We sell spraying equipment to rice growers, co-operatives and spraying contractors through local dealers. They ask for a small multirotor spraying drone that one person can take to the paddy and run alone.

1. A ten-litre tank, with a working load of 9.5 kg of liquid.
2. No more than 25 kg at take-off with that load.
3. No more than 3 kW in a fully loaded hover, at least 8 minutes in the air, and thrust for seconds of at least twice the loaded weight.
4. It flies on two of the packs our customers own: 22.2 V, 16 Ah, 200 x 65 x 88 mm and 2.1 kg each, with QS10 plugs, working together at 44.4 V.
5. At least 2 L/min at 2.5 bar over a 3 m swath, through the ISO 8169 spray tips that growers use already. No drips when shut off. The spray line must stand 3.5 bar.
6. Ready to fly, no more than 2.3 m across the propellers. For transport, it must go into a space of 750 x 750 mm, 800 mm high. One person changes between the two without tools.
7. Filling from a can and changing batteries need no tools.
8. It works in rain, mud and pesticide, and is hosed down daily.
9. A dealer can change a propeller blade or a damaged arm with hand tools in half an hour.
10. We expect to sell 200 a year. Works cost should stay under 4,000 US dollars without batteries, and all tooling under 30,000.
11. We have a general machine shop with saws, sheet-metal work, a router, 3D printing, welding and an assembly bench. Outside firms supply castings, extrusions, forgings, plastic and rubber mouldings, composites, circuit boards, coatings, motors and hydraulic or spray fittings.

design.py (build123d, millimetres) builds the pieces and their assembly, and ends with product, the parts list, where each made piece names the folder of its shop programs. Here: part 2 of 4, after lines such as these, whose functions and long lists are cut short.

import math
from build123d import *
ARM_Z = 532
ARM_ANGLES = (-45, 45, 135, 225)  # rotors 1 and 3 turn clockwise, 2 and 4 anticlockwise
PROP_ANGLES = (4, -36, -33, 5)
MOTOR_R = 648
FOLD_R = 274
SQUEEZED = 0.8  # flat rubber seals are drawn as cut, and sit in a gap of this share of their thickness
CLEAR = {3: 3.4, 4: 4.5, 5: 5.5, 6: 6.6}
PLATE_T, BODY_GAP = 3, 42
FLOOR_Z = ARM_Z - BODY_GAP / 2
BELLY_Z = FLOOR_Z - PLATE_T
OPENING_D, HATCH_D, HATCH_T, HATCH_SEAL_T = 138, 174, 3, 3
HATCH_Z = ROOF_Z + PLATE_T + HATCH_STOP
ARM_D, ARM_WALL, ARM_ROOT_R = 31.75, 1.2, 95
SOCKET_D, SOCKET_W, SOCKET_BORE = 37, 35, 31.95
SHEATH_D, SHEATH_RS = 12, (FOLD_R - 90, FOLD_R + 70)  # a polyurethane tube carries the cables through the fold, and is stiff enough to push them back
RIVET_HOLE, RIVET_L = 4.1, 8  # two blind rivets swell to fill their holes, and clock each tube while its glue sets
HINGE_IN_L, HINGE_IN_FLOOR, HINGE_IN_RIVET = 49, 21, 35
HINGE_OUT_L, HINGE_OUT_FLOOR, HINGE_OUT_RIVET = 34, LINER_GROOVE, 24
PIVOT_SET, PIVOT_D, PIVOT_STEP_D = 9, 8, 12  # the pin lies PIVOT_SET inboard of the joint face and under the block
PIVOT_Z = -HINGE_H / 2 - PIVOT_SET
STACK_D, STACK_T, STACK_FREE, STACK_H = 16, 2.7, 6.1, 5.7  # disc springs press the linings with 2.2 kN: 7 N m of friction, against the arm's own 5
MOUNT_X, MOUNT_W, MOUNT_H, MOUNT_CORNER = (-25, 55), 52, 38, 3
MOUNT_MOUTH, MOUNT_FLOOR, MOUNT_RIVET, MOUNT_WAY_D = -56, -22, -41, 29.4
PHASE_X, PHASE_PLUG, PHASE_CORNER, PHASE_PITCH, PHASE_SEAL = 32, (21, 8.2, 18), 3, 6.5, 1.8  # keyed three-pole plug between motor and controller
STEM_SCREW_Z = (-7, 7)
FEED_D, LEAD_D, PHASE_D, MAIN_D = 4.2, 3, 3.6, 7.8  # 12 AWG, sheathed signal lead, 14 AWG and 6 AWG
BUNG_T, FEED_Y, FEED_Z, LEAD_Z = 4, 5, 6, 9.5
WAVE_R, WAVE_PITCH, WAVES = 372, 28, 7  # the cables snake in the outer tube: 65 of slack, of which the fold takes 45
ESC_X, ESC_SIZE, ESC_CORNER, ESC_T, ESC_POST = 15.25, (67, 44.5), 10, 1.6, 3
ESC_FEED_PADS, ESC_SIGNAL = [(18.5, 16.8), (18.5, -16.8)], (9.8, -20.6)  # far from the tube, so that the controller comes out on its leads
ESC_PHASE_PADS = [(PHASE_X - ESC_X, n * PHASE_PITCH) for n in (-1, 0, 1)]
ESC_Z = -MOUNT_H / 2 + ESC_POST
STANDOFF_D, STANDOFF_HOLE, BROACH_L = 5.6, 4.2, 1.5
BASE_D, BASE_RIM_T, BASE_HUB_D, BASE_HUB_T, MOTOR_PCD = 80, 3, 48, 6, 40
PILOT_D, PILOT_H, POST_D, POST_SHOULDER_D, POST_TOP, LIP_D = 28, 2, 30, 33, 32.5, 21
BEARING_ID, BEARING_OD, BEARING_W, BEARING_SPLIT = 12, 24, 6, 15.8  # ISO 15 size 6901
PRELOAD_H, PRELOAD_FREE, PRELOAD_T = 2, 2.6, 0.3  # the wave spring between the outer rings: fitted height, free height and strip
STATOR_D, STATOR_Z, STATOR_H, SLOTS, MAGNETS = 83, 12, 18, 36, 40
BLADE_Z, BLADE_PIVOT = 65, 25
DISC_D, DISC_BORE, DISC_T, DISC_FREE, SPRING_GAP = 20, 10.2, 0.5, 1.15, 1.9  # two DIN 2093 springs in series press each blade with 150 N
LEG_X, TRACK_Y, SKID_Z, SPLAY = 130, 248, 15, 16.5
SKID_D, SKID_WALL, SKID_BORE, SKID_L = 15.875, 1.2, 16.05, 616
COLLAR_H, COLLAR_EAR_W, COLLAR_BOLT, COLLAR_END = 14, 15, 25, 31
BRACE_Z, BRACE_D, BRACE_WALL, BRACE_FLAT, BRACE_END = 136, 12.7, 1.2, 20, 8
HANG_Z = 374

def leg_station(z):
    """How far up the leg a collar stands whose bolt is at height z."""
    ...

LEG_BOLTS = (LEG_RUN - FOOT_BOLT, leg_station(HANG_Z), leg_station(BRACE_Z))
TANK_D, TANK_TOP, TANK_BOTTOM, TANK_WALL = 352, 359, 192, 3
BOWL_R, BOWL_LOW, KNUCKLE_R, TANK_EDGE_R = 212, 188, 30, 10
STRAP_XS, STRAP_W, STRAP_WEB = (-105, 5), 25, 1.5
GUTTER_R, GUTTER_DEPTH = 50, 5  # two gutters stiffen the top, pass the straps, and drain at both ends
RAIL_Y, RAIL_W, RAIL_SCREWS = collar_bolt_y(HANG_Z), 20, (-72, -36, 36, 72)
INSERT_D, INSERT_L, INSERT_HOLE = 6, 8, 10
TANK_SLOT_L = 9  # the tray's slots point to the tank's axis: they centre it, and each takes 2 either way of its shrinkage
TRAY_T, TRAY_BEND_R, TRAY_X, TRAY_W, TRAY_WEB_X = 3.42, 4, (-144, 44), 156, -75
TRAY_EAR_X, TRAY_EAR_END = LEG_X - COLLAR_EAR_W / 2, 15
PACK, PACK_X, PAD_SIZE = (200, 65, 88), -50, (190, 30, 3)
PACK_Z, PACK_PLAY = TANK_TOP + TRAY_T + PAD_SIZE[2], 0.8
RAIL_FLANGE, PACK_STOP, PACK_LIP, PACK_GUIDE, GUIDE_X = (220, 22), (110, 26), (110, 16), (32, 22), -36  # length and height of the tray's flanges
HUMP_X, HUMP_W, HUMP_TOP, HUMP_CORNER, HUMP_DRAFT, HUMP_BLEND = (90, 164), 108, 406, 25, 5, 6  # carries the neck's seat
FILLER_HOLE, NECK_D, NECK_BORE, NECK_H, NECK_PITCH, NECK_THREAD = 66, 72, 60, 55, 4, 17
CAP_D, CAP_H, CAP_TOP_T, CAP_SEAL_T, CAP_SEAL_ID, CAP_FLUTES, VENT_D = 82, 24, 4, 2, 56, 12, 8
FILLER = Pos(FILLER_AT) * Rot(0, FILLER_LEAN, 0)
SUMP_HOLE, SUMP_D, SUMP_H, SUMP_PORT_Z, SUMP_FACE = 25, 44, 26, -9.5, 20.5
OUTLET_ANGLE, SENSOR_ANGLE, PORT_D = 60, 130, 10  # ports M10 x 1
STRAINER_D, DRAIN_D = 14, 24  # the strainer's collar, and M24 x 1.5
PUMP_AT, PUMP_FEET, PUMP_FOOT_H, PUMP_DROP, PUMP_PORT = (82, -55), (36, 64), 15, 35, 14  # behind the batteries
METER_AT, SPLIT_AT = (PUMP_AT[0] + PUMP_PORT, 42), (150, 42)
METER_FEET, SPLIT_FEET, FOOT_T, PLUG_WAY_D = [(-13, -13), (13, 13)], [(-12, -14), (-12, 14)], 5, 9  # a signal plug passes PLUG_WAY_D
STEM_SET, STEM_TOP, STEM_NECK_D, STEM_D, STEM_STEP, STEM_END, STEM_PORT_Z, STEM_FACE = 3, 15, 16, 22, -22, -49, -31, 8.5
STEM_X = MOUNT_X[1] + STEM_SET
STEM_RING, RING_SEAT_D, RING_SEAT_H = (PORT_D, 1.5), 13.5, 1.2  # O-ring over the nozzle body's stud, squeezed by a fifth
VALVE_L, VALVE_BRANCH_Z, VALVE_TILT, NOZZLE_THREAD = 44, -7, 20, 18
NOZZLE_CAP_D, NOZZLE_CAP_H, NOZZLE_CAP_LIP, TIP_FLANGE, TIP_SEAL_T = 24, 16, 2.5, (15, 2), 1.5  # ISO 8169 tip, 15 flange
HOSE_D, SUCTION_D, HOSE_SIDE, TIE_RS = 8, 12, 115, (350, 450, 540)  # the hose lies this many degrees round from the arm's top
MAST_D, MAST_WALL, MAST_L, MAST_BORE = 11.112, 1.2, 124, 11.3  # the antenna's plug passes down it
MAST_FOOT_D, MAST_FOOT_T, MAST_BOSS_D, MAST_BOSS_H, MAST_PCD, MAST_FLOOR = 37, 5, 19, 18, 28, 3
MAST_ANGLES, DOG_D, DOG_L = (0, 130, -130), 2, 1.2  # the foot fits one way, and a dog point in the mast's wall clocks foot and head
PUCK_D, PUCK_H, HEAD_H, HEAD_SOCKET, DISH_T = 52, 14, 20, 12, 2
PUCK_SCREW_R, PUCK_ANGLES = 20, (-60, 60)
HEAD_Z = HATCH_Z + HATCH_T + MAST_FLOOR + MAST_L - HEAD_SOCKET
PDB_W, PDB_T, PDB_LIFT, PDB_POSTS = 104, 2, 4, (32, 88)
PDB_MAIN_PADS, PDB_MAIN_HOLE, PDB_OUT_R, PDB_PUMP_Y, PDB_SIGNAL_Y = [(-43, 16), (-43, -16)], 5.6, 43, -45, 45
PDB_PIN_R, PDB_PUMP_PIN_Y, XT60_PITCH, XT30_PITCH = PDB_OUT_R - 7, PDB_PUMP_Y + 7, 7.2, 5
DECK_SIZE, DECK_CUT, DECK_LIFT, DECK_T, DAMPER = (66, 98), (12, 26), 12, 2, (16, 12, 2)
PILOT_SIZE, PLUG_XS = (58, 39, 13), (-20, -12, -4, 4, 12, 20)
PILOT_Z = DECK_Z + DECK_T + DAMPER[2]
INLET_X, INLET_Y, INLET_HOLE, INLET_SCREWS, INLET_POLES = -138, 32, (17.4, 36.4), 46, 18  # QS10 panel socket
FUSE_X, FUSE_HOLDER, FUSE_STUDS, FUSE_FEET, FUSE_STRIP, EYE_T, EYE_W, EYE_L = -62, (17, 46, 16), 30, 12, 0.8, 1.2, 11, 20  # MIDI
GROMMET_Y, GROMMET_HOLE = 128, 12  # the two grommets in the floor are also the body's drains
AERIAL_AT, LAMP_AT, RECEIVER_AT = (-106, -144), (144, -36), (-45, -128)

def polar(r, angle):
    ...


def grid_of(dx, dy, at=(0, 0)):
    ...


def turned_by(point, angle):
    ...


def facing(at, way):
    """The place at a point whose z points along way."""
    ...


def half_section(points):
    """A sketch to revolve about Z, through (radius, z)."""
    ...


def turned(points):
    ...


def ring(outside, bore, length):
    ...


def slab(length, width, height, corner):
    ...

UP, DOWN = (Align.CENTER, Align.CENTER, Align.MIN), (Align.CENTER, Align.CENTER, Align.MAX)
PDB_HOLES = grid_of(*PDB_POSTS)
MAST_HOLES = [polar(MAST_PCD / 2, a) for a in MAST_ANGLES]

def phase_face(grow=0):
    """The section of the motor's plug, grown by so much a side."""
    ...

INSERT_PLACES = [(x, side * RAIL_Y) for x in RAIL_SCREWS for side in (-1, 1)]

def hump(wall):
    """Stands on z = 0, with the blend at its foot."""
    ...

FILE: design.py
def tank_body(wall=0):
    """The tank's outside, or the room that lies one wall inside it."""
    r, top, low, bowl, centre = TANK_D / 2 - wall, TANK_TOP - wall, TANK_BOTTOM + wall, BOWL_R - wall, BOWL_LOW + BOWL_R
    flat, knuckle = (math.sqrt(bowl ** 2 - (centre - low) ** 2), low), (r, centre - math.sqrt(bowl ** 2 - r ** 2))
    with BuildPart() as part:
        with BuildSketch(Plane.XZ) as sketch:
            with BuildLine():
                Polyline(knuckle, (r, top), (0, top), (0, low), flat)
                RadiusArc(flat, knuckle, -bowl)
            make_face()
            side = sketch.vertices().group_by(Axis.X)[-1].sort_by(Axis.Y)
            fillet(side[0], KNUCKLE_R - wall)
            fillet(sketch.vertices().group_by(Axis.X)[-1].sort_by(Axis.Y)[-1], TANK_EDGE_R - wall)
        revolve(axis=Axis.Z)
        add(Pos(sum(HUMP_X) / 2, 0, top) * hump(wall))
        split(bisect_by=Plane(FILLER).offset(-wall), keep=Keep.BOTTOM)
        fillet(part.faces().filter_by(Plane(FILLER)).edges(), HUMP_BLEND - wall)
        with Locations(*[(x, 0, TANK_TOP - GUTTER_DEPTH + GUTTER_R) for x in STRAP_XS]):
            Cylinder(GUTTER_R + wall, 2 * TANK_D, rotation=(90, 0, 0), mode=Mode.SUBTRACT)
        with BuildPart(mode=Mode.PRIVATE) as boss:
            Cylinder(INSERT_D / 2 + wall, INSERT_HOLE + wall, align=DOWN)
            if wall:
                fillet(boss.edges().group_by(Axis.Z)[0], wall)
        with Locations(*[(x, y, TANK_TOP) for x, y in INSERT_PLACES]):
            add(boss.part, mode=Mode.SUBTRACT)
    return part.part


def make_tank():
    with BuildPart() as part:
        add(tank_body())
        add(tank_body(TANK_WALL), mode=Mode.SUBTRACT)
        with Locations(FILLER):
            Hole(FILLER_HOLE / 2, 3 * TANK_WALL)
        with Locations((0, 0, TANK_BOTTOM)):
            Hole(SUMP_HOLE / 2, 3 * TANK_WALL)
    return part.part


NECK_ROOT_R, CAP_RELIEF = NECK_D / 2 - 0.7 * NECK_PITCH, 1.5 * NECK_PITCH
NECK_OUTSIDE = [(FILLER_HOLE / 2 - 0.7, -TANK_WALL), (FILLER_HOLE / 2 - 0.2, -TANK_WALL + 0.5), (FILLER_HOLE / 2 - 0.2, 0), (CAP_D / 2 - 2, 0), (CAP_D / 2 - 2, 3), (NECK_ROOT_R, 3),
                (NECK_ROOT_R, NECK_H - NECK_THREAD), (NECK_D / 2, NECK_H - NECK_THREAD), (NECK_D / 2, NECK_H - 3.5), (NECK_D / 2 - 2.5, NECK_H - 1), (NECK_BORE / 2 + 2.2, NECK_H - 1), (NECK_BORE / 2 + 1.2, NECK_H)]


def make_filler_neck():
    """Spin-welded into the tank; thread M72 x 4, and a narrow lip that a hand can press into the seal."""
    with BuildPart() as part:
        revolve(half_section(NECK_OUTSIDE + [(NECK_BORE / 2, NECK_H), (NECK_BORE / 2, -TANK_WALL)]), Axis.Z)
    return part.part


CAP_DEPTH = CAP_H - CAP_TOP_T
CAP_OUTSIDE = [(CAP_D / 2 - 0.5, 0), (CAP_D / 2, 0.5), (CAP_D / 2, CAP_H - 2), (CAP_D / 2 - 2, CAP_H)]
CAP_INSIDE = [(NECK_D / 2, 0), (NECK_D / 2, CAP_DEPTH - CAP_RELIEF), (NECK_D / 2 + 0.3, CAP_DEPTH - CAP_RELIEF), (NECK_D / 2 + 0.3, CAP_DEPTH), (VENT_D / 2, CAP_DEPTH), (VENT_D / 2, CAP_H)]
FLUTE_D, FLUTE_R, FLUTE_H = 12.7, CAP_D / 2 + 4.5, 16


def make_filler_cap():
    with BuildPart() as part:
        revolve(half_section(CAP_OUTSIDE + CAP_INSIDE[::-1]), Axis.Z)
        with Locations((0, 0, CAP_H)):
            with PolarLocations(FLUTE_R, CAP_FLUTES):
                Hole(FLUTE_D / 2, FLUTE_H)
    return part.part


def make_cap_seal():
    return ring(NECK_D, CAP_SEAL_ID, CAP_SEAL_T)


SUMP_OUTSIDE = [(SUMP_HOLE / 2 - 0.7, TANK_WALL), (SUMP_HOLE / 2 - 0.2, TANK_WALL - 0.5), (SUMP_HOLE / 2 - 0.2, 0), (SUMP_D / 2 + 2.5, 0), (SUMP_D / 2 + 2.5, -1.8), (SUMP_D / 2, -1.8), (SUMP_D / 2, -SUMP_H + 1), (SUMP_D / 2 - 1, -SUMP_H)]
SUMP_ROOF, SUMP_ROOM_R, DRAIN_THREAD = -3.5, (DRAIN_D - 1.5) / 2, 10.5
SUMP_INSIDE = [(STRAINER_D / 2 + 0.1, TANK_WALL), (STRAINER_D / 2 + 0.1, SUMP_ROOF), (SUMP_ROOM_R, SUMP_ROOF), (SUMP_ROOM_R, -SUMP_H + DRAIN_THREAD), (DRAIN_D / 2, -SUMP_H + DRAIN_THREAD), (DRAIN_D / 2, -SUMP_H)]
SUMP_PORTS = [facing((*polar(SUMP_FACE, a), SUMP_PORT_Z), (*polar(1, a), 0)) for a in (OUTLET_ANGLE, SENSOR_ANGLE)]
SPOT_D = 14


def make_sump():
    """Spin-welded under the bowl. The strainer comes out with the drain plug, past outlet and level switch, and the sediment runs out after it."""
    with BuildPart() as part:
        revolve(half_section(SUMP_OUTSIDE + SUMP_INSIDE[::-1]), Axis.Z)
        with Locations(*SUMP_PORTS):
            Cylinder(SPOT_D / 2, 5, align=UP, mode=Mode.SUBTRACT)
            Cylinder(PORT_D / 2, 11, align=DOWN, mode=Mode.SUBTRACT)
    return part.part


TRAY_BEND = TRAY_T + TRAY_BEND_R
TRAY_FLAT_X, TRAY_EAR_H, SEAT_GAP = TRAY_EAR_X - TRAY_BEND, HANG_Z - TANK_TOP, PACK_PLAY - TRAY_BEND_R
TRAY_FLANGES = [  # where the bend begins, the way it faces, length, height
    ((PACK_X + PACK[0] / 2 + SEAT_GAP, 0), 0, *PACK_STOP), ((PACK_X - PACK[0] / 2 - SEAT_GAP, 0), 180, *PACK_LIP),
    *[((GUIDE_X, side * (PACK[1] + SEAT_GAP)), 90 * side, *PACK_GUIDE) for side in (-1, 1)],
    *[((0, side * (RAIL_Y + RAIL_W / 2 + 2)), 90 * side, *RAIL_FLANGE) for side in (-1, 1)]]
FLANGE_STUB, FLANGE_CORNER = 4, 4


def tray_face(reach):
    """The tray in the flat, up to its flanges' bends: battery deck and two rails that run to x = +-reach."""
    with BuildSketch() as sketch:
        with Locations((sum(TRAY_X) / 2, 0)):
            RectangleRounded(TRAY_X[1] - TRAY_X[0], TRAY_W, 20)
        with Locations(((TRAY_WEB_X + TRAY_X[1]) / 2, 0)):
            Rectangle(TRAY_X[1] - TRAY_WEB_X, 2 * RAIL_Y)
        with GridLocations(0, 2 * RAIL_Y, 1, 2):
            Rectangle(2 * reach, RAIL_W)
        fillet([v for v in sketch.vertices() if TRAY_WEB_X - 1 < v.X < TRAY_X[1] + 1 and TRAY_W / 2 - 1 < abs(v.Y) < RAIL_Y], 12)
        with Locations(((TRAY_WEB_X + TRAY_X[1]) / 2, 0)):
            with GridLocations(0, RAIL_Y - RAIL_W / 2 + TRAY_W / 2, 1, 2):
                RectangleRounded(TRAY_X[1] - TRAY_WEB_X - 40, 24, 8, mode=Mode.SUBTRACT)
        with Locations(*[Pos(GUIDE_X, side * (PACK[1] + SEAT_GAP - FLANGE_STUB)) * Rot(0, 0, 90 * side) for side in (-1, 1)]):
            RectangleRounded(36, PACK_GUIDE[0] + 8, 2, align=(Align.MIN, Align.CENTER), mode=Mode.SUBTRACT)
        for at, way, length, _ in TRAY_FLANGES:
            with Locations(Pos(*at) * Rot(0, 0, way)):
                Rectangle(FLANGE_STUB, length, align=(Align.MAX, Align.CENTER))
        with Locations((PACK_X, 0)):
            with GridLocations(22, 0, 8, 1):
                SlotOverall(92, 12, rotation=90, mode=Mode.SUBTRACT)
        with Locations(*[(x, side * (PACK[1] + 1.5)) for x in STRAP_XS for side in (-1, 1)]):
            SlotOverall(STRAP_W + 5, 4, mode=Mode.SUBTRACT)
        with Locations(*[Pos(x, y) * Rot(0, 0, math.degrees(math.atan2(y, x))) for x, y in INSERT_PLACES]):
            SlotOverall(TANK_SLOT_L, CLEAR[5], mode=Mode.SUBTRACT)
    return sketch.sketch


def tray_flange(length, height, corner):
    """A bend that begins on the Y axis, and the wall that stands up from it on +x."""
    with BuildPart() as part:
        with BuildSketch(Plane.XZ):
            with Locations((0, TRAY_BEND)):
                Circle(TRAY_BEND)
                Circle(TRAY_BEND_R, mode=Mode.SUBTRACT)
                Rectangle(TRAY_BEND, TRAY_BEND, align=(Align.MIN, Align.MAX), mode=Mode.INTERSECT)
        extrude(amount=length / 2, both=True)
        with BuildSketch(Plane.YZ.offset(TRAY_BEND)) as wall:
            with Locations((0, height)):
                Rectangle(length, height - TRAY_BEND, align=(Align.CENTER, Align.MAX))
            fillet(wall.vertices().group_by(Axis.Y)[-1], corner)
        extrude(amount=-TRAY_T)
    return part.part


def make_tray():
    """The tank hangs from it, and four ears turn up to the legs' collars. Flanges stiffen its rails, and box the batteries in: these lift over the low lip in front."""
    with BuildPart() as part:
        extrude(tray_face(TRAY_FLAT_X), TRAY_T)
        with Locations(*[Pos(0, side * RAIL_Y) * Rot(0, 0, a) * Pos(TRAY_FLAT_X, 0) for side in (-1, 1) for a in (0, 180)]):
            add(tray_flange(RAIL_W, TRAY_EAR_H + TRAY_EAR_END / 2, TRAY_EAR_END / 2))
        with Locations(*[facing((x, y, TRAY_EAR_H), (x, 0, 0)) for x, y in grid_of(2 * TRAY_EAR_X, 2 * RAIL_Y)]):
            Hole(CLEAR[4] / 2, TRAY_T + 1)
        for at, way, length, height in TRAY_FLANGES:
            with Locations(Pos(*at) * Rot(0, 0, way)):
                add(tray_flange(length, height, FLANGE_CORNER))
    return part.part


def make_battery_pad():
    return slab(*PAD_SIZE, 5)


# ---- Nozzle drop, about its own axis at the height of the arm's axis
STEM_PROFILE = [(STEM_NECK_D / 2 - 1, STEM_TOP), (STEM_NECK_D / 2, STEM_TOP - 1), (STEM_NECK_D / 2, STEM_STEP), (STEM_D / 2 - 1, STEM_STEP), (STEM_D / 2, STEM_STEP - 1),
                (STEM_D / 2, STEM_END + 6), (STEM_FACE - 0.1, STEM_END)]
STEM_THREAD, STEM_DRILL, STEM_WAY_D, STEM_SEAT_X, STEM_HEAD_D = 9.5, 11.5, 4, 5, 6.5


def make_nozzle_stem():
    """Hangs on the mount's end and turns the liquid down; both ports M10 x 1."""
    with BuildPart() as part:
        revolve(half_section([(0, STEM_TOP), *STEM_PROFILE, (0, STEM_END)]), Axis.Z)
        with Locations((-STEM_SET, 0, STEM_STEP)):
            Box(STEM_D, STEM_D, STEM_TOP - STEM_STEP, align=(Align.MAX, Align.CENTER, Align.MIN), mode=Mode.SUBTRACT)
        with Locations((-STEM_FACE, 0, STEM_END)):
            Box(STEM_D, STEM_D, STEM_STEP - STEM_END, align=(Align.MAX, Align.CENTER, Align.MIN), mode=Mode.SUBTRACT)
        with Locations(*[facing((STEM_NECK_D / 2, 0, z), (1, 0, 0)) for z in STEM_SCREW_Z]):
            CounterBoreHole(CLEAR[3] / 2, STEM_HEAD_D / 2, STEM_NECK_D / 2 - STEM_SEAT_X)
        with Locations(facing((0, 0, STEM_END), (0, 0, -1)), facing((-STEM_FACE, 0, STEM_PORT_Z), (-1, 0, 0))):
            Cylinder(PORT_D / 2, STEM_THREAD, align=DOWN, mode=Mode.SUBTRACT)
            Cylinder(PORT_D / 2 - 0.5, STEM_DRILL, align=DOWN, mode=Mode.SUBTRACT)
        with Locations((0, 0, STEM_END)):
            Cylinder(STEM_WAY_D / 2, STEM_PORT_Z - STEM_END, align=UP, mode=Mode.SUBTRACT)
            Cylinder(RING_SEAT_D / 2, RING_SEAT_H, align=UP, mode=Mode.SUBTRACT)
    return part.part


NOZZLE_CAP_OUTSIDE = [(NOZZLE_CAP_D / 2 - 3, 0), (NOZZLE_CAP_D / 2, 3), (NOZZLE_CAP_D / 2, NOZZLE_CAP_H - 0.5), (NOZZLE_CAP_D / 2 - 0.5, NOZZLE_CAP_H)]
NOZZLE_CAP_INSIDE = [(6.25, 0), (6.25, NOZZLE_CAP_LIP), (NOZZLE_THREAD / 2 + 0.1, NOZZLE_CAP_LIP), (NOZZLE_THREAD / 2 + 0.1, NOZZLE_CAP_LIP + 4), (NOZZLE_THREAD / 2, NOZZLE_CAP_LIP + 4), (NOZZLE_THREAD / 2, NOZZLE_CAP_H)]


def make_nozzle_cap():
    """Knurled nut, M18 x 1.5, that takes an ISO 8169 tip by its flange."""
    with BuildPart() as part:
        revolve(half_section(NOZZLE_CAP_OUTSIDE + NOZZLE_CAP_INSIDE[::-1]), Axis.Z)
    return part.part


# ---- Mast and electronics
MAST_FOOT_OUTSIDE = [(MAST_FOOT_D / 2, 0), (MAST_FOOT_D / 2, MAST_FOOT_T - 0.5), (MAST_FOOT_D / 2 - 0.5, MAST_FOOT_T), (MAST_BOSS_D / 2, MAST_FOOT_T), (MAST_BOSS_D / 2, MAST_BOSS_H - 1.5), (MAST_BOSS_D / 2 - 1.5, MAST_BOSS_H)]
MAST_SCREW_Z, HEAD_SCREW_Z = 11, 4.5
DOG_ZS, DOG_HOLE = (MAST_SCREW_Z - MAST_FLOOR, MAST_L - HEAD_SOCKET + HEAD_SCREW_Z), DOG_D + 0.05
PUCK_HOLES = [polar(PUCK_SCREW_R, a) for a in PUCK_ANGLES]


def make_mast_foot():
    with BuildPart() as part:
        revolve(half_section([(0, 0), *MAST_FOOT_OUTSIDE, (0, MAST_BOSS_H)]), Axis.Z)
        with Locations((0, 0, MAST_BOSS_H)):
            CounterBoreHole(PLUG_WAY_D / 2, MAST_BORE / 2, MAST_BOSS_H - MAST_FLOOR)
        with Locations(*MAST_HOLES):
            Hole(1.5)  # M3
        with Locations(facing((-MAST_BOSS_D / 2, 0, MAST_SCREW_Z), (-1, 0, 0))):
            Hole(1.5, MAST_BOSS_D / 2)  # M3 set screw
    return part.part


def make_mast():
    with BuildPart() as part:
        add(ring(MAST_D, MAST_D - 2 * MAST_WALL, MAST_L))
        with Locations(*[facing((-MAST_D / 2, 0, z), (-1, 0, 0)) for z in DOG_ZS]):
            Hole(DOG_HOLE / 2, MAST_D / 2)
    return part.part


HEAD_OUTSIDE = [(MAST_BOSS_D / 2 - 1.5, 0), (MAST_BOSS_D / 2, 1.5), (MAST_BOSS_D / 2, 8), (13, HEAD_H - DISH_T), (PUCK_D / 2, HEAD_H - DISH_T), (PUCK_D / 2, HEAD_H)]


def make_mast_head():
    with BuildPart() as part:
        revolve(half_section([(0, 0), *HEAD_OUTSIDE, (0, HEAD_H)]), Axis.Z)
        with Locations(Rot(180, 0, 0)):
            CounterBoreHole(PLUG_WAY_D / 2, MAST_BORE / 2, HEAD_SOCKET)
        with Locations(facing((-MAST_BOSS_D / 2, 0, HEAD_SCREW_Z), (-1, 0, 0))):
            Hole(1.5, MAST_BOSS_D / 2)  # M3 set screw
        with Locations(*PUCK_HOLES):
            Hole(CLEAR[3] / 2)
    return part.part


def make_power_board():
    with BuildPart() as part:
        with BuildSketch():
            RegularPolygon(PDB_W / 2, 8, major_radius=False, rotation=22.5)
            with Locations(*PDB_HOLES):
                Circle(1.6, mode=Mode.SUBTRACT)
            for pads, d in ((PDB_MAIN_PADS, PDB_MAIN_HOLE), ([turned_by((PDB_PIN_R, side * XT60_PITCH / 2), a) for a in ARM_ANGLES for side in (-1, 1)], 2.7),
                            ([(side * XT30_PITCH / 2, PDB_PUMP_PIN_Y) for side in (-1, 1)], 1.9)):
                with Locations(*pads):
                    Circle(d / 2, mode=Mode.SUBTRACT)
        extrude(amount=PDB_T)
    return part.part


def make_deck():
    """Carries the flight controller over the power board."""
    with BuildPart() as part:
        with BuildSketch() as sketch:
            half = [(DECK_SIZE[0] / 2 - DECK_CUT[0], -DECK_SIZE[1] / 2), (DECK_SIZE[0] / 2, DECK_CUT[1] - DECK_SIZE[1] / 2),
                    (DECK_SIZE[0] / 2, DECK_SIZE[1] / 2 - DECK_CUT[1]), (DECK_SIZE[0] / 2 - DECK_CUT[0], DECK_SIZE[1] / 2)]
            Polygon(*half, *[(-x, -y) for x, y in half], align=None)
            fillet(sketch.vertices(), 5)
            with Locations(*PDB_HOLES):
                Circle(CLEAR[3] / 2, mode=Mode.SUBTRACT)
        extrude(amount=DECK_T)
    return part.part


# ---- Standard parts
def screw(d, length, head_d, head_h, key, dome=False):
    edge = [(head_d / 2, 0.15 * head_h), (0.45 * head_d, 0.4 * head_h), (0.28 * head_d, head_h)] if dome else [(head_d / 2, 0.9 * head_h), (0.45 * head_d, head_h)]
    with BuildPart() as part:
        revolve(half_section([(0, -length), (0.39 * d, -length), (d / 2, -length + 0.12 * d), (d / 2, 0), (head_d / 2, 0), *edge, (0, head_h)]), Axis.Z)
        with BuildSketch(Plane.XY.offset(head_h)):
            RegularPolygon(key / 2, 6, major_radius=False)
        extrude(amount=-0.55 * head_h, mode=Mode.SUBTRACT)
    return part.part


def cap_screw(d, length):
    return screw(d, length, *{3: (5.5, 3, 2.5), 4: (7, 4, 3)}[d])


def button_screw(d, length):
    return screw(d, length, *{3: (5.7, 1.65, 2), 4: (7.6, 2.2, 2.5), 5: (9.5, 2.75, 3)}[d], dome=True)


def hexagon(across, bore, height):
    with BuildPart() as part:
        with BuildSketch():
            RegularPolygon(across / 2, 6, major_radius=False)
            Circle(bore / 2, mode=Mode.SUBTRACT)
        extrude(amount=height)
    return part.part


def lock_nut(d):
    across, body, height = {3: (5.5, 2.4, 4), 4: (7, 3.2, 5), 5: (8, 4.7, 6.2), 6: (10, 5.2, 7)}[d]
    with BuildPart() as part:
        add(hexagon(across, d, body))
        add(ring(0.94 * across, d, height))
    return part.part


def make_set_screw():
    return turned([(0, 0), (1.5, 0), (1.5, -3.6), (1.15, -4), (0, -4)])


def make_dog_screw():
    """Its shoulder is on z = 0."""
    return turned([(0, 5 - DOG_L), (1.5, 5 - DOG_L), (1.5, 0), (DOG_D / 2, 0), (DOG_D / 2, -DOG_L), (0, -DOG_L)])


def make_tube_rivet():
    """Closed-end blind rivet, as set through socket and tube."""
    r, bulb = RIVET_HOLE / 2, 2.7
    grip = SOCKET_W / 2 - math.sqrt((ARM_D / 2 - ARM_WALL) ** 2 - bulb ** 2)
    return turned([(1.1, 1.3), (2.5, 1.1), (4, 0.3), (4, 0), (r, 0), (r, -grip), (bulb, -grip), (bulb, -grip - 1.2), (r, -grip - 2), (r, -RIVET_L), (1.4, -RIVET_L - 0.6), (0, -RIVET_L - 0.6), (0, -2), (1.1, -2)])


def make_spring_stack():
    """Two nests of three disc springs, set bore to bore, at their fitted height."""
    bore, rim = PIVOT_D / 2 + 0.1, STACK_D / 2
    return turned([(bore, STACK_H / 2 - STACK_T), (rim - 0.3, 0), (rim, 0), (rim, STACK_T), (bore + 0.3, STACK_H / 2), (rim, STACK_H - STACK_T), (rim, STACK_H), (rim - 0.3, STACK_H), (bore, STACK_H / 2 + STACK_T)])


def make_press_nut():
    """Its serrated shank cuts its own way into the laminate; drawn plain at the hole's size"""
    return turned([(2, -BROACH_L), (3.2, -BROACH_L), (3.2, 0), (4.35, 0), (4.35, 2), (2, 2)])


def make_board_standoff():
    """Its serrated shank cuts its own way into the board and is flared over; drawn plain at the hole's size"""
    return turned([(1.5, -ESC_POST), (STANDOFF_D / 2, -ESC_POST), (STANDOFF_D / 2, 0), (STANDOFF_HOLE / 2, 0), (STANDOFF_HOLE / 2, BROACH_L), (1.5, BROACH_L)])


def make_lead_sleeve():
    return turned([(LEAD_D / 2, -1.5), (6, -1.5), (6, 0), (PLUG_WAY_D / 2, 0), (PLUG_WAY_D / 2, HATCH_T + MAST_FLOOR), (LEAD_D / 2, HATCH_T + MAST_FLOOR)])


CLIP_W = 6


def hose_clip(hose_d):
    """An ear clamp, crimped shut on a hose where this lies over its barb."""
    with BuildPart() as part:
        add(ring(hose_d + 1, hose_d, CLIP_W))
        with Locations((0, hose_d / 2, 0)):
            Box(4, 2.5, CLIP_W, align=(Align.CENTER, Align.MIN, Align.MIN))
    return part.part


def make_insert():
    return turned([(2.5, 0), (INSERT_D / 2, 0), (INSERT_D / 2, -INSERT_L), (2.5, -INSERT_L)])


def flanged_screw(length):
    """ISO 7380-2, M5. On a hub's peg its flange keeps the strap's end down; on the tray it spans a slot."""
    with BuildPart() as part:
        add(button_screw(5, length))
        add(ring(11.8, 5, 0.9))
    return part.part


def make_disc_spring():
    """Drawn free, its inner edge on z = 0 and its rim above."""
    return turned([(DISC_BORE / 2, 0), (DISC_BORE / 2 + 0.2, 0), (DISC_D / 2, DISC_FREE - DISC_T), (DISC_D / 2, DISC_FREE), (DISC_D / 2 - 0.2, DISC_FREE), (DISC_BORE / 2, DISC_T)])


def make_wave_spring():
    """Three waves, drawn free about z = 0."""
    swing = (PRELOAD_FREE - PRELOAD_T) / 2
    rims = [Edge.make_spline([(*polar(d / 2, a), swing * math.cos(math.radians(3 * a)) - PRELOAD_T / 2) for a in range(0, 360, 15)], periodic=True) for d in (LIP_D, BEARING_OD - 0.4)]
    with BuildPart() as part:
        add(Solid.extrude(Face.make_surface_from_curves(*rims), (0, 0, PRELOAD_T)))
    return part.part


def make_skid_plug():
    rib = SKID_D / 2 - SKID_WALL + 0.25
    return turned([(0, -12), (rib - 1, -12), (rib, -11), (rib, 0), (10, 0), (10, 1), (8, 2.5), (0, 2.5)])


def make_grommet():
    r = GROMMET_HOLE / 2
    return turned([(4, -1.5), (r + 2, -1.5), (r + 2, 0), (r, 0), (r, PLATE_T), (r + 1, PLATE_T), (r, PLATE_T + 1.5), (4, PLATE_T + 1.5)])


def make_cable_tie():
    """Round the arm (at the origin) and the hose (on +x)."""
    with BuildPart() as part:
        for grow, mode in ((1, Mode.ADD), (0, Mode.SUBTRACT)):
            big, small, apart = ARM_D / 2 + grow, HOSE_D / 2 + 0.1 + grow, (ARM_D + HOSE_D) / 2 + 0.2
            x, y = polar(1, math.degrees(math.acos((big - small) / apart)))
            with BuildSketch():
                with BuildLine():
                    ThreePointArc((big * x, big * y), (-big, 0), (big * x, -big * y))
                    Line((big * x, -big * y), (apart + small * x, -small * y))
                    ThreePointArc((apart + small * x, -small * y), (apart + small, 0), (apart + small * x, small * y))
                    Line((apart + small * x, small * y), (big * x, big * y))
                make_face()
            extrude(amount=2.4, both=True, mode=mode)
    return part.part


def make_battery_strap():
    height = PACK_Z + PACK[2] - TANK_TOP
    with BuildPart() as part:
        for grow, mode in ((STRAP_WEB, Mode.ADD), (0, Mode.SUBTRACT)):
            with BuildSketch(Plane.YZ) as sketch:
                with Locations((0, height / 2)):
                    Rectangle(2 * (PACK[1] + grow), height + 2 * grow)
                fillet(sketch.vertices().group_by(Axis.Y)[-1], 5 + grow)
                fillet(sketch.vertices().group_by(Axis.Y)[0], 0.4 + grow)
            extrude(amount=STRAP_W / 2, both=True, mode=mode)
    return part.part


# ---- Bought units
def make_battery():
    with BuildPart() as part:
        Box(*PACK, align=UP)
        fillet(part.edges(), 5)
    return part.part


PUMP_L = 123


def make_pump():
    """Feet on z = 0, motor toward -y, both ports toward +y."""
    axis = Plane((0, 0, -PUMP_DROP), x_dir=(1, 0, 0), z_dir=(0, 1, 0))
    with BuildPart() as part:
        revolve(axis * half_section([(0, -61.5), (19, -61.5), (22, -58), (22, -44), (23.5, -44), (23.5, 2), (0, 2)]), Axis((0, 0, -PUMP_DROP), (0, 1, 0)))
        for start, length, size in ((0, 22, 48), (22, 4, 46), (26, 20, 48)):
            with BuildSketch(axis.offset(start)):
                RectangleRounded(size + 4, size, 9)
            extrude(amount=length)
        with Locations((0, 16, -PUMP_FOOT_H)):
            add(slab(76, PUMP_FEET[0] + 12, 4, 6))
            with GridLocations(PUMP_FEET[1], PUMP_FEET[0], 2, 2):
                Cylinder(5, PUMP_FOOT_H, align=UP)
                Hole(CLEAR[4] / 2)
        for side, d in ((-1, 10.5), (1, 6.5)):
            with Locations(axis.location * Pos(side * PUMP_PORT, 0, 46)):
                Cylinder(d / 2 + 2.5, 4, align=UP)
                Cylinder(d / 2, PUMP_L / 2 - 46, align=UP)
                Cylinder(d / 2 - 1.2, 2 * (PUMP_L / 2 - 46), mode=Mode.SUBTRACT)
        revolve(axis * half_section([(0, -62), (4.03, -62), (4.03, -41), (15, -41), (15, -5), (4.03, -5), (4.03, 4), (14, 4), (14, 19), (0, 19)]), Axis((0, 0, -PUMP_DROP), (0, 1, 0)), mode=Mode.SUBTRACT)
    return part.part


def make_pump_rotor():
    """Shaft, magnet rotor and the eccentric that works the diaphragm, along Z."""
    with BuildPart() as part:
        revolve(half_section([(0, -61), (4, -61), (4, -40.9), (14, -40.9), (14, -5.1), (4, -5.1), (4, 17), (0, 17)]), Axis.Z)
        with Locations((2, 0, 8)):
            Cylinder(11, 7, align=UP)
    return part.part


METER_L, SPLIT_L = 25, 19
METER_PORTS, SPLIT_PORTS = ((0, -1, 0), (1, 0, 0)), ((0, 1, 0), (0, -1, 0), (-1, 0, 0))

def make_flow_meter():
    """The liquid comes in from -y and leaves toward +x."""
    with BuildPart() as part:
        with BuildSketch():
            SlotCenterPoint((0, 0), METER_FEET[1], 12)
        extrude(amount=-FOOT_T)
        Cylinder(12, PUMP_DROP + 10, align=DOWN)
        for d, mode in ((13, Mode.ADD), (5, Mode.SUBTRACT)):
            with Locations(*[facing((0, 0, -PUMP_DROP), way) for way in METER_PORTS]):
                Cylinder(d / 2, METER_L, align=UP, mode=mode)
        with Locations(*METER_FEET):
            Hole(CLEAR[4] / 2, FOOT_T)
    return part.part


def make_hose_tee():
    with BuildPart() as part:
        with Locations((SPLIT_FEET[0][0] / 2, 0, -FOOT_T)):
            add(slab(23, 39, FOOT_T, 5))
        Cylinder(4.5, PUMP_DROP, align=DOWN)
        with Locations(*[facing((0, 0, -PUMP_DROP), way) for way in SPLIT_PORTS]):
            Cylinder(6, SPLIT_L, align=UP)
            with Locations((0, 0, SPLIT_L)):
                Cylinder(7.2, 9, align=DOWN)
        with Locations(*[facing((0, 0, -PUMP_DROP), way) for way in SPLIT_PORTS]):
            Cylinder(3, SPLIT_L, align=UP, mode=Mode.SUBTRACT)
        with Locations(*SPLIT_FEET):
            Hole(CLEAR[4] / 2, FOOT_T)
    return part.part


FITTING_L, FITTING_THREAD = 16, 8


def fitting(nose_d, bore):
    """Hose fitting with an M10 x 1 stud toward -z and a bonded seal."""
    with BuildPart() as part:
        revolve(half_section([(bore / 2, -FITTING_THREAD), (PORT_D / 2, -FITTING_THREAD), (PORT_D / 2, 0), (6.5, 0), (6.5, 2.2), (nose_d / 2, 2.2), (nose_d / 2, FITTING_L - 1), (nose_d / 2 - 0.6, FITTING_L), (bore / 2, FITTING_L)]), Axis.Z)
        with Locations((0, 0, 2.2)):
            add(hexagon(12, bore, 4))
    return part.part


SWITCH_L = 9


def make_level_switch():
    with BuildPart() as part:
        revolve(half_section([(0, -FITTING_THREAD - 3), (3, -FITTING_THREAD), (PORT_D / 2, -FITTING_THREAD), (PORT_D / 2, 0), (6.5, 0), (6.5, 2.2), (4, 2.2), (4, SWITCH_L), (0, SWITCH_L)]), Axis.Z)
        with Locations((0, 0, 2.2)):
            add(hexagon(12, 4, 4))
    return part.part


DRAIN_L = 8


def make_strainer():
    r, foot = STRAINER_D / 2, DRAIN_L - SUMP_H
    with BuildPart() as part:
        revolve(half_section([(0, foot), (r, foot), (r, TANK_WALL - 0.5), (6, TANK_WALL + 0.5), (6, 38), (4, 40), (0, 40), (0, 38.5), (4.8, 38), (4.8, foot + 2), (0, foot + 2)]), Axis.Z)
        with Locations((0, 0, SUMP_PORT_Z)):
            Box(STRAINER_D, 8, 11, mode=Mode.SUBTRACT)
        with Locations((0, 0, 20)):
            with PolarLocations(5.4, 8):
                Box(3, 2, 32, mode=Mode.SUBTRACT)
    return part.part


def make_drain_plug():
    """Turned by the fingers alone, so that it can't strip the sump's thread."""
    with BuildPart() as part:
        revolve(half_section([(0, -DRAIN_L), (DRAIN_D / 2, -DRAIN_L), (DRAIN_D / 2, 0), (15, 0), (15, 5), (14, 6), (0, 6)]), Axis.Z)
        with Locations((0, 0, 1.5)):
            with PolarLocations(16, 12):
                Cylinder(2, 5, align=UP, mode=Mode.SUBTRACT)
    return part.part


def make_vent():
    with BuildPart() as part:
        revolve(half_section([(1.5, -CAP_TOP_T), (VENT_D / 2, -CAP_TOP_T), (VENT_D / 2, 0), (5.5, 0), (5.5, 3.5), (4, 4.5), (1.5, 4.5)]), Axis.Z)
        add(hexagon(12, 3, 2.5))
    return part.part


def make_check_valve():
    """Nozzle body: M10 x 1 stud above, M18 x 1.5 below, the diaphragm's cap on a branch toward -x."""
    r = NOZZLE_THREAD / 2
    with BuildPart() as part:
        revolve(half_section([(0, FITTING_THREAD), (PORT_D / 2, FITTING_THREAD), (PORT_D / 2, 0), (8, 0), (8, -16), (7, -18), (7, -VALVE_L + 11), (r, -VALVE_L + 9), (r, -VALVE_L), (0, -VALVE_L)]), Axis.Z)
        with Locations(Pos(0, 0, VALVE_BRANCH_Z - 1) * Rot(0, -90 - VALVE_TILT, 0)):
            add(turned([(0, 0), (5.5, 0), (5.5, 22), (11, 24), (13, 26), (13, 41), (9, 47), (0, 47)]))
        Hole(2.5)
    return part.part


def make_spray_tip():
    """Flat fan tip; its flange stands on z = 0."""
    with BuildPart() as part:
        revolve(half_section([(0.6, -8), (4.5, -8), (6, -6), (6, 0), (TIP_FLANGE[0] / 2, 0), (TIP_FLANGE[0] / 2, TIP_FLANGE[1]), (2.5, TIP_FLANGE[1]), (2.5, -3), (0.6, -5.5)]), Axis.Z)
        with Locations((0, 0, -8)):
            Box(1.6, 14, 4, rotation=(0, 0, 45), mode=Mode.SUBTRACT)
    return part.part


def make_gnss_antenna():
    with BuildPart() as part:
        Cylinder(PUCK_D / 2, PUCK_H, align=UP)
        fillet(part.edges().group_by(Axis.Z)[-1], 8)
        Cylinder(PLUG_WAY_D / 2 - 0.1, HEAD_H - HEAD_SOCKET, align=DOWN)  # the lead's rubber boot
        with Locations(*PUCK_HOLES):
            Cylinder(1.5, 6, align=UP, mode=Mode.SUBTRACT)  # M3
    return part.part


PLUG = (2.6, 14, 8)


def make_flight_controller():
    with BuildPart() as part:
        add(slab(*PILOT_SIZE, 4))
        chamfer(part.edges().group_by(Axis.Z)[-1], 1)
        with Locations(*[(x, side * PILOT_SIZE[1] / 2, PILOT_SIZE[2] / 2) for x in PLUG_XS for side in (-1, 1)]):
            Box(*PLUG, mode=Mode.SUBTRACT)
    return part.part


def power_socket(width, height, length):
    """Keyed socket for a board: it lies on z = 0 and opens toward +x at x = length / 2."""
    with BuildPart() as part:
        Box(length, width, height, align=UP)
        with Locations((length / 2, 0, height / 2)):
            add(power_nose(width, height), mode=Mode.SUBTRACT)
    return part.part


NOSE_L, GRIP_L, PLUG_PRESS = 7, 9, 0.04


def power_nose(width, height):
    with BuildPart() as part:
        with BuildSketch(Plane.YZ) as sketch:
            Rectangle(width - 2, height - 2)
            chamfer(sketch.vertices().group_by(Axis.X)[0], height / 4)
        extrude(amount=-NOSE_L)
    return part.part


def power_plug(width, height, grip=GRIP_L):
    with BuildPart() as part:
        Box(grip, width, height, align=(Align.MIN, Align.CENTER, Align.CENTER))
        add(power_nose(width + PLUG_PRESS, height))
    return part.part


XT30, XT60, QS10 = (10, 5.2, 14), (15.6, 8.2, 17), (34, 15, 24)
INLET_H, STUD_L = 6, 10
PHASE_MOUTH, PHASE_GAP, PHASE_FLANGE = ESC_Z + ESC_T + PHASE_PLUG[2], 0.5, 1.5


def make_battery_inlet():
    """Its flange lies on the bottom plate, and it opens downward through it."""
    with BuildPart() as part:
        add(slab(20, INLET_SCREWS + 8, 5, 4))
        with Locations((0, 0, -PLATE_T)):
            add(slab(INLET_HOLE[0] - 0.4, INLET_HOLE[1] - 0.4, PLATE_T + INLET_H, 3.4))
        with Locations(Pos(0, 0, -PLATE_T) * Rot(0, 90, 0)):
            add(power_nose(*QS10[:2]), mode=Mode.SUBTRACT)
        with GridLocations(0, INLET_SCREWS, 1, 2):
            Hole(1.5)  # M3
    return part.part


def make_phase_plug():
    """Potted in the motor's base, whose underside is z = 0; it stands down through the mount's roof, and the controller is pushed onto it."""
    end = PHASE_MOUTH + PHASE_GAP - MOUNT_H / 2
    with BuildPart() as part:
        extrude(Plane.XY.offset(BASE_RIM_T) * phase_face(1), PHASE_FLANGE)
        extrude(Plane.XY.offset(BASE_RIM_T) * phase_face(), end - BASE_RIM_T)
        with Locations(Pos(0, 0, end) * Rot(0, -90, 0)):
            add(power_nose(PHASE_PLUG[0] + PLUG_PRESS, PHASE_PLUG[1]))
    return part.part


def make_stud_cap():
    """Pushed over a fuse nut and the end of its stud."""
    return turned([(4.4, 0), (6, 0), (6, 8.5), (4.5, 10), (0, 10), (0, 8.8), (4.4, 8.8)])


def make_fuse_holder():
    """Two M5 studs, a recess for the fuse's body, a rim with a notch for each lug, and two M3 inserts below."""
    with BuildPart() as part:
        add(slab(*FUSE_HOLDER, 3))
        with Locations((0, 0, FUSE_HOLDER[2])):
            with Locations((1 - FUSE_HOLDER[0] / 2, 0)):
                Box(2, FUSE_HOLDER[1], FUSE_STRIP + EYE_T, align=UP)
            Box(FUSE_HOLDER[0], 16.4, 9, mode=Mode.SUBTRACT)
            with GridLocations(0, FUSE_STUDS, 1, 2):
                Box(FUSE_HOLDER[0], EYE_W + 0.2, FUSE_STRIP + EYE_T, align=UP, mode=Mode.SUBTRACT)
                Cylinder(2.5, STUD_L, align=UP)
        with GridLocations(0, FUSE_FEET, 1, 2):
            Cylinder(1.5, 6, align=UP, mode=Mode.SUBTRACT)
    return part.part


def make_main_fuse():
    with BuildPart() as part:
        add(slab(12, FUSE_STUDS + 11, FUSE_STRIP, 2))
        Box(12, 16, 8)
        with GridLocations(0, FUSE_STUDS, 1, 2):
            Hole(CLEAR[5] / 2)
    return part.part


LUG_BARREL_R = MAIN_D / 2 + 0.2


def make_cable_lug():
    """Its eye lies on z = 0, its barrel points to -x."""
    with BuildPart() as part:
        with BuildSketch():
            Circle(EYE_W / 2)
            Rectangle(EYE_L - 8, EYE_W, align=(Align.MAX, Align.CENTER))
            Circle(2.65, mode=Mode.SUBTRACT)
        extrude(amount=EYE_T)
        with BuildSketch(Plane.YZ.offset(-EYE_L)):
            with Locations((0, LUG_BARREL_R)):
                Circle(LUG_BARREL_R)
        extrude(amount=10)
    return part.part


def make_aerial():
    return turned([(0, 8), (3.15, 8), (3.15, 0), (5, 0), (5, -24), (4, -28), (3, -108), (2, -110), (0, -110)])


def make_lamp():
    with BuildPart() as part:
        revolve(half_section([(0, 12), (6, 12), (6, 0), (10, 0), (10, -7), (0, -7)]), Axis.Z)
        fillet(part.edges().group_by(Axis.Z)[0], 5)
    return part.part


RECEIVER = (46, 26, 13)


# ---- Places
def harness(d, finish, points, bend=None):
    """A cable or hose through corner points (body, place), with each corner rounded."""
    spots = [(body, Vector(p)) for body, p in points]
    ways = [(b[1] - a[1]).normalized() for a, b in zip(spots, spots[1:])]
    through = [(*spots[0], ways[0])]
    for (body, p), before, after in zip(spots[1:], ways, ways[1:]):
        reach = (bend or 3.3 * d) * math.tan(math.radians(before.get_angle(after)) / 2)
        for q, way in ((p - before * reach, before), (p + after * reach, after)):
            if (q - through[-1][1]).dot(way) > 1:
                through.append((body, q, way))
    if (spots[-1][1] - through[-1][1]).dot(ways[-1]) < 1:
        through.pop()
    through.append((*spots[-1], ways[-1]))
    return {"d": d, "finish": finish, "through": [[body, rounded(p), rounded(way, 3)] for body, p, way in through]}


def rounded(vector, digits=2):
    return [round(v, digits) + 0.0 for v in vector]


def spot(place, x=0, y=0, z=0):
    return rounded((place * Pos(x, y, z)).position, 3)


def way_of(place, x=0, y=0, z=0):
    return rounded((place * Pos(x, y, z)).position - place.position, 5)


ALONG_X, ALONG_Y, FLIP = Rot(0, 90, 0), Rot(-90, 0, 0), Rot(180, 0, 0)
AGAINST_X, AGAINST_Y = Rot(0, -90, 0), Rot(90, 0, 0)
ARMS = [Pos(0, 0, ARM_Z) * Rot(0, 0, a) for a in ARM_ANGLES]
FOLDS = [arm * Pos(FOLD_R, 0, 0) for arm in ARMS]
MOUNTS = [arm * Pos(MOTOR_R, 0, 0) for arm in ARMS]
MOTORS = [mount * Pos(0, 0, MOUNT_H / 2) for mount in MOUNTS]
ROTORS = [motor * Rot(0, 0, prop - a) for motor, prop, a in zip(MOTORS, PROP_ANGLES, ARM_ANGLES)]
BLADES = [rotor * Rot(0, 0, a) * Pos(BLADE_PIVOT, 0, BLADE_Z) for rotor in ROTORS for a in (0, 180)]
RIVETS = [arm * Pos(r, 0, 0) * way * Pos(0, 0, SOCKET_W / 2) for arm in ARMS for r in (FOLD_R - HINGE_IN_RIVET, FOLD_R + HINGE_OUT_RIVET, MOTOR_R + MOUNT_RIVET) for way in (ALONG_Y, AGAINST_Y)]
PINS = [fold * Pos(-PIVOT_SET, 0, PIVOT_Z) for fold in FOLDS]
SIDES = [Rot(0, 0, 0), Rot(0, 0, 180)]
LEGS = [side * Pos(x, TRACK_Y, SKID_Z) * Rot(SPLAY, 0, 0) for side in SIDES for x in (-LEG_X, LEG_X)]
SKIDS = [side * Pos(0, TRACK_Y, SKID_Z) * Rot(SPLAY, 0, 0) * ALONG_X for side in SIDES]
OUTWARD = [AGAINST_X, ALONG_X] * 2
THROUGH_LEGS = [leg * Pos(0, 0, station) * out for station in LEG_BOLTS for leg, out in zip(LEGS, OUTWARD)]
COLLARS = [leg * Pos(0, 0, leg_station(z)) for z in (HANG_Z, BRACE_Z) for leg in LEGS]
EARS = [collar * Pos(0, -COLLAR_BOLT, 0) * out for collar, out in zip(COLLARS, OUTWARD * 2)]
STEMS = [mount * Pos(STEM_X, 0, 0) for mount in MOUNTS[:2]]
TIP_Z = STEM_END - VALVE_L - SQUEEZED * TIP_SEAL_T - TIP_FLANGE[1]
HOSE_SIDES = (1, -1)
SUMP = Pos(0, 0, TANK_BOTTOM)
PDB_TOP = FLOOR_Z + PDB_LIFT + PDB_T
OUTLETS = [Rot(0, 0, a) * Pos(PDB_OUT_R, 0, PDB_TOP) for a in ARM_ANGLES]
PUMP_OUTLET = Pos(0, PDB_PUMP_Y, PDB_TOP) * Rot(0, 0, -90)
INLETS = [Pos(INLET_X, y, FLOOR_Z) for y in (INLET_Y, -INLET_Y)]
PLUGS = [(x, side * PILOT_SIZE[1] / 2, PILOT_Z + PILOT_SIZE[2] / 2) for side in (-1, 1) for x in PLUG_XS]
HATCH_TOP = HATCH_Z + HATCH_T
FUSE_Z = FLOOR_Z + FUSE_HOLDER[2]
STUDS = [Pos(FUSE_X, side * FUSE_STUDS / 2, FUSE_Z + FUSE_STRIP) for side in (-1, 1)]
BARB_L = 9
PUMP_BARBS = [Pos(PUMP_AT[0] + side * PUMP_PORT, PUMP_AT[1] + PUMP_L / 2 - BARB_L, BELLY_Z - PUMP_DROP) * ALONG_Y for side in (-1, 1)]
OUTLET_BARB = SUMP * SUMP_PORTS[0] * Pos(0, 0, FITTING_L - BARB_L)


# ---- Harness and hoses
def on(body, place, *points):
    return [(body, spot(place, *p)) for p in points]


def fixed(*points):
    return [("frame", p) for p in points]


def arm_cables(k):
    """Power pair, signal lead, the sheath that takes them through the fold, and three phase leads from the motor's plug."""
    arm, mount, body, cables = ARMS[k], MOUNTS[k], f"arm {k + 1}", []
    board, plug_z = ESC_Z + ESC_T, PDB_TOP + XT60[1] / 2 - ARM_Z
    fold = lambda y, z, more: on("frame", arm, (SHEATH_RS[0] - more, y, z), (FOLD_R - HINGE_IN_FLOOR, y, z)) + on(body, arm, (FOLD_R + HINGE_OUT_FLOOR, y, z), (SHEATH_RS[1] + more, y, z))
    snake = lambda y, swing: on(body, arm, *[(WAVE_R + n * WAVE_PITCH, y, swing * (-1) ** n / (1 if 0 < n < WAVES else 2)) for n in range(WAVES + 1)])
    for (x, y), finish in zip(ESC_FEED_PADS, ("red silicone", "black silicone")):
        side = math.copysign(1, y)
        cables.append(harness(FEED_D, finish, on("frame", arm, (PDB_OUT_R + XT60[2] / 2 + GRIP_L, 3.6 * side, plug_z), (69, 3.6 * side, plug_z), (86, FEED_Y * side, FEED_Z), (120, FEED_Y * side, FEED_Z))
                              + fold(2.15 * side, -0.9, 6) + snake(FEED_Y * side, 30)
                              + on(body, mount, (MOUNT_MOUTH, FEED_Y * side, FEED_Z), (-14, FEED_Y * side, FEED_Z), (5, y, FEED_Z), (ESC_X + x, y, FEED_Z), (ESC_X + x, y, board))))
    (x, y, z), pad = PLUGS[(5, 11, 6, 0)[k]], (ESC_X + ESC_SIGNAL[0], ESC_SIGNAL[1])
    side = math.copysign(1, y)
    cables.append(harness(LEAD_D, "white plastic", fixed((x, y + 7 * side, z), (x, y + 24 * side, z)) + on("frame", arm, (75, 0, LEAD_Z), (120, 0, LEAD_Z)) + fold(0, 2.3, 6) + snake(0, 18)
                          + on(body, mount, (MOUNT_MOUTH, 0, LEAD_Z), (-16, 0, LEAD_Z), (-1, pad[1], LEAD_Z), (*pad, LEAD_Z), (*pad, board))))
    cables.append(harness(SHEATH_D, "black plastic", fold(0, 0, 0)))
    return cables + [harness(PHASE_D, "black silicone", on(body, MOTORS[k], (PHASE_X, y, BASE_RIM_T + PHASE_FLANGE), (PHASE_X, y, STATOR_Z - 2.5))) for _, y in ESC_PHASE_PADS]


def arm_hose(k, start):
    """From the tee, past the fold at the height of its pin, along the tube to the nozzle."""
    arm, body, side = ARMS[k], f"arm {k + 1}", HOSE_SIDES[k]
    z, y = polar((ARM_D + HOSE_D) / 2 + 0.2, HOSE_SIDE)
    y *= side
    return harness(HOSE_D, "clear", start + on("frame", arm, (195, 44 * side, BELLY_Z - PUMP_DROP - ARM_Z), (FOLD_R - 35, 40 * side, PIVOT_Z))
                   + on(body, arm, (FOLD_R + 30, 40 * side, PIVOT_Z), (TIE_RS[0] - 14, y, z), (TIE_RS[-1] + 14, y, z))
                   + on(body, MOUNTS[k], (-58, y, STEM_PORT_Z), (-15, 0, STEM_PORT_Z), (STEM_X - STEM_FACE - FITTING_L, 0, STEM_PORT_Z)))


def battery_cables():
    """The outer poles of the inlets go to the power board, round the fuse; the inner ones through the fuse to each other."""
    cables, top, low, front, bend = [], FLOOR_Z + INLET_H, BELLY_Z - QS10[2], PACK_X - PACK[0] / 2, 3.05 * MAIN_D
    for side, (x, y), finish in zip((1, -1), PDB_MAIN_PADS, ("red silicone", "black silicone")):
        start = side * (INLET_Y + INLET_POLES / 2)
        cables.append(harness(MAIN_D, finish, fixed((INLET_X, start, top), (INLET_X, start, top + 25), (-72, start - 2 * side, top + 25), (x, y, top + 25), (x, y, PDB_TOP)), bend))
        for pole, colour in ((1, "red silicone"), (-1, "black silicone")):
            at, out = side * INLET_Y + pole * INLET_POLES / 2, side * PACK[1] / 2 + pole * 14
            cables.append(harness(MAIN_D, colour, fixed((INLET_X, at, low), (INLET_X, at, low - 18), (front - 46, out, low - 48), (front - 46, out, PACK_Z + 27), (front, out, PACK_Z + 27))))
        link, (x, y, z) = side * (INLET_Y - INLET_POLES / 2), spot(STUDS[side > 0], -EYE_L, 0, LUG_BARREL_R)
        cables.append(harness(MAIN_D, "black silicone", fixed((INLET_X, link, top), (INLET_X, link, top + bend), (INLET_X + 31, (link + y) / 2, top + bend), (x - 7.5, y, z), (x, y, z)), bend))
    return cables


def under_bowl(angle, gap):
    """A way from the sump out under the bowl and up the tank's side."""
    return [(*polar(r, angle), z) for r, z in ((62, TANK_BOTTOM + SUMP_PORT_Z), *((r, BOWL_LOW + BOWL_R - math.sqrt((BOWL_R + gap) ** 2 - r * r)) for r in (110, 152, TANK_D / 2 + gap)))]


def body_cables():
    line_z, (px, py), (mx, my), (sx, sy) = BELLY_Z - PUMP_DROP, PUMP_AT, METER_AT, SPLIT_AT
    ends = [(x, y + math.copysign(7, y), z) for x, y, z in PLUGS]
    lead = lambda n, reach: [(ends[n][0], math.copysign(reach, ends[n][1]), ends[n][2]), ends[n]]
    high, pump_z = ends[0][2], PDB_TOP + XT30[1] / 2
    pump_side = lambda dy, x, y: [(px - 23.5, py - 30 + dy, line_z), (x, py - 30 + dy, line_z), (x, y, line_z + 8)]
    cables = [harness(2.4, finish, fixed(*pump_side(-x, x, -GROMMET_Y - 1.7), (x, -GROMMET_Y - 1.7, FLOOR_Z + 11), (x, -80, pump_z), (x, PDB_PUMP_Y - XT30[2] / 2 - GRIP_L, pump_z)))
              for x, finish in ((1.6, "red silicone"), (-1.6, "black silicone"))]
    leads = [
        [*pump_side(6, 0, -GROMMET_Y + 2), (0, -GROMMET_Y + 2, high), *lead(2, 70)],
        [(RECEIVER_AT[0], RECEIVER_AT[1] + RECEIVER[1] / 2, FLOOR_Z + 7), (RECEIVER_AT[0], -104, FLOOR_Z + 7), (-14, -86, high), *lead(1, 60)],
        [(RECEIVER_AT[0] - RECEIVER[0] / 2, RECEIVER_AT[1] - 6, FLOOR_Z + 7), (-78, -136, FLOOR_Z + 7), (-88, -140, FLOOR_Z + 19), (*AERIAL_AT, FLOOR_Z + 19), (*AERIAL_AT, BELLY_Z + 8)],
        [(0, 0, HEAD_Z + HEAD_SOCKET), (0, 0, HATCH_Z - 10), (-18, -54, HATCH_Z - 10), *lead(3, 54)],
        [(*LAMP_AT, BELLY_Z + 12), (*LAMP_AT, high + 4), (90, -8, high + 4), (46, -14, high + 8), (ends[4][0] + 14, -50, high + 8), *lead(4, 46)],
        [(mx, my, BELLY_Z), (mx, my, high), (86, 10, high + 4), (46, 14, high + 8), (ends[10][0] + 14, 50, high + 8), *lead(10, 46)],
        [(0, PDB_SIGNAL_Y, PDB_TOP), (0, PDB_SIGNAL_Y, PDB_TOP + 10), (4, 70, PDB_TOP + 10), *lead(7, 70)],
        [spot(SUMP * SUMP_PORTS[1], z=SWITCH_L), (*polar(40, SENSOR_ANGLE), TANK_BOTTOM + SUMP_PORT_Z), *under_bowl(90, 3), (0, TANK_D / 2 + 3, 420), (0, GROMMET_Y, 480), (0, GROMMET_Y, high), *lead(9, 80)]]
    cables += [harness(LEAD_D, "black rubber", fixed(*points), 3.1 * LEAD_D) for points in leads]
    inlet, outlet, ports = px - PUMP_PORT, px + PUMP_PORT, py + PUMP_L / 2 - BARB_L
    return cables + [
        harness(SUCTION_D, "clear", fixed(spot(OUTLET_BARB), *under_bowl(OUTLET_ANGLE, 8), (*polar(TANK_D / 2 + 8, OUTLET_ANGLE), 420), (inlet, 110, line_z), (inlet, ports, line_z))),
        harness(HOSE_D, "clear", fixed((outlet, ports, line_z), (mx, my - METER_L, line_z))),
        harness(HOSE_D, "clear", fixed((mx + METER_L, my, line_z), (sx - SPLIT_L, sy, line_z))),
        *[arm_hose(k, fixed((sx, sy + side * SPLIT_L, line_z), (sx, side * 75, line_z))) for k, side in enumerate((-1, 1))]]


# ---- What moves, what is joined, and the order of assembly
def copies(name, count, first=1):
    return [f"{name}-{n}" for n in range(first, first + count)]


def of(k, *kinds):
    """The copies that belong to arm k; a kind is a name, or (name, copies an arm)."""
    return [c for kind in kinds for name, per in [(kind, 1) if isinstance(kind, str) else kind] for c in copies(name, per, k * per + 1)]


def blade_names(k):
    return of(k // 2, ("CCW blade" if k % 2 else "CW blade", 2))


def put(names, way=(0, 0, 1), travel=60):
    return {"put": [names] if isinstance(names, str) else names, "from": list(way), "travel": travel}


BELOW = (0, 0, -1)
PANELS = copies("Side panel", 2) + copies("End panel", 2)
NOZZLE_KINDS = ("Nozzle stem", ("Stem screw", 2), "Nozzle fitting", "Stem ring", "Check valve", "Tip seal", "Spray tip", "Nozzle cap", ("Cable tie", len(TIE_RS)))


def moving_bodies(k):
    n = k + 1
    return {
        f"lock {n}": of(k, "Lock screw"),
        f"arm {n}": of(k, "Outer hinge", ("Friction washer", 2), "Lock brake", "Outer liner", "Outer tube", "Motor mount", "Cable bung", "Phase grommet", "Mount cover", "Cover seal", ("Cover screw", 4),
                       ("Board standoff", 4), "Motor controller", "Phase socket", ("Board screw", 4), "Heat pad", "Motor base", "Phase plug", ("Motor screw", 4), "Stator", ("Bearing outer ring", 2), "Outer sleeve", "Wave spring")
        + of(k, ("Tube rivet", 6))[2:] + (of(k, *NOZZLE_KINDS) if k < 2 else of(k - 2, ("Blanking screw", 2))),
        f"rotor {n}": of(k, "Bell", "Magnet ring", "Motor shaft", ("Bearing inner ring", 2), "Inner sleeve", "Shaft washer", "Shaft screw", "Prop hub", "Hub strap", ("Hub screw", 2), ("Blade bolt", 2), ("Blade washer", 4), ("Disc spring", 4)),
        **{f"blade {n}{letter}": [name, bush] for letter, name, bush in zip("ab", blade_names(k), of(k, ("Blade bush", 2)))}}
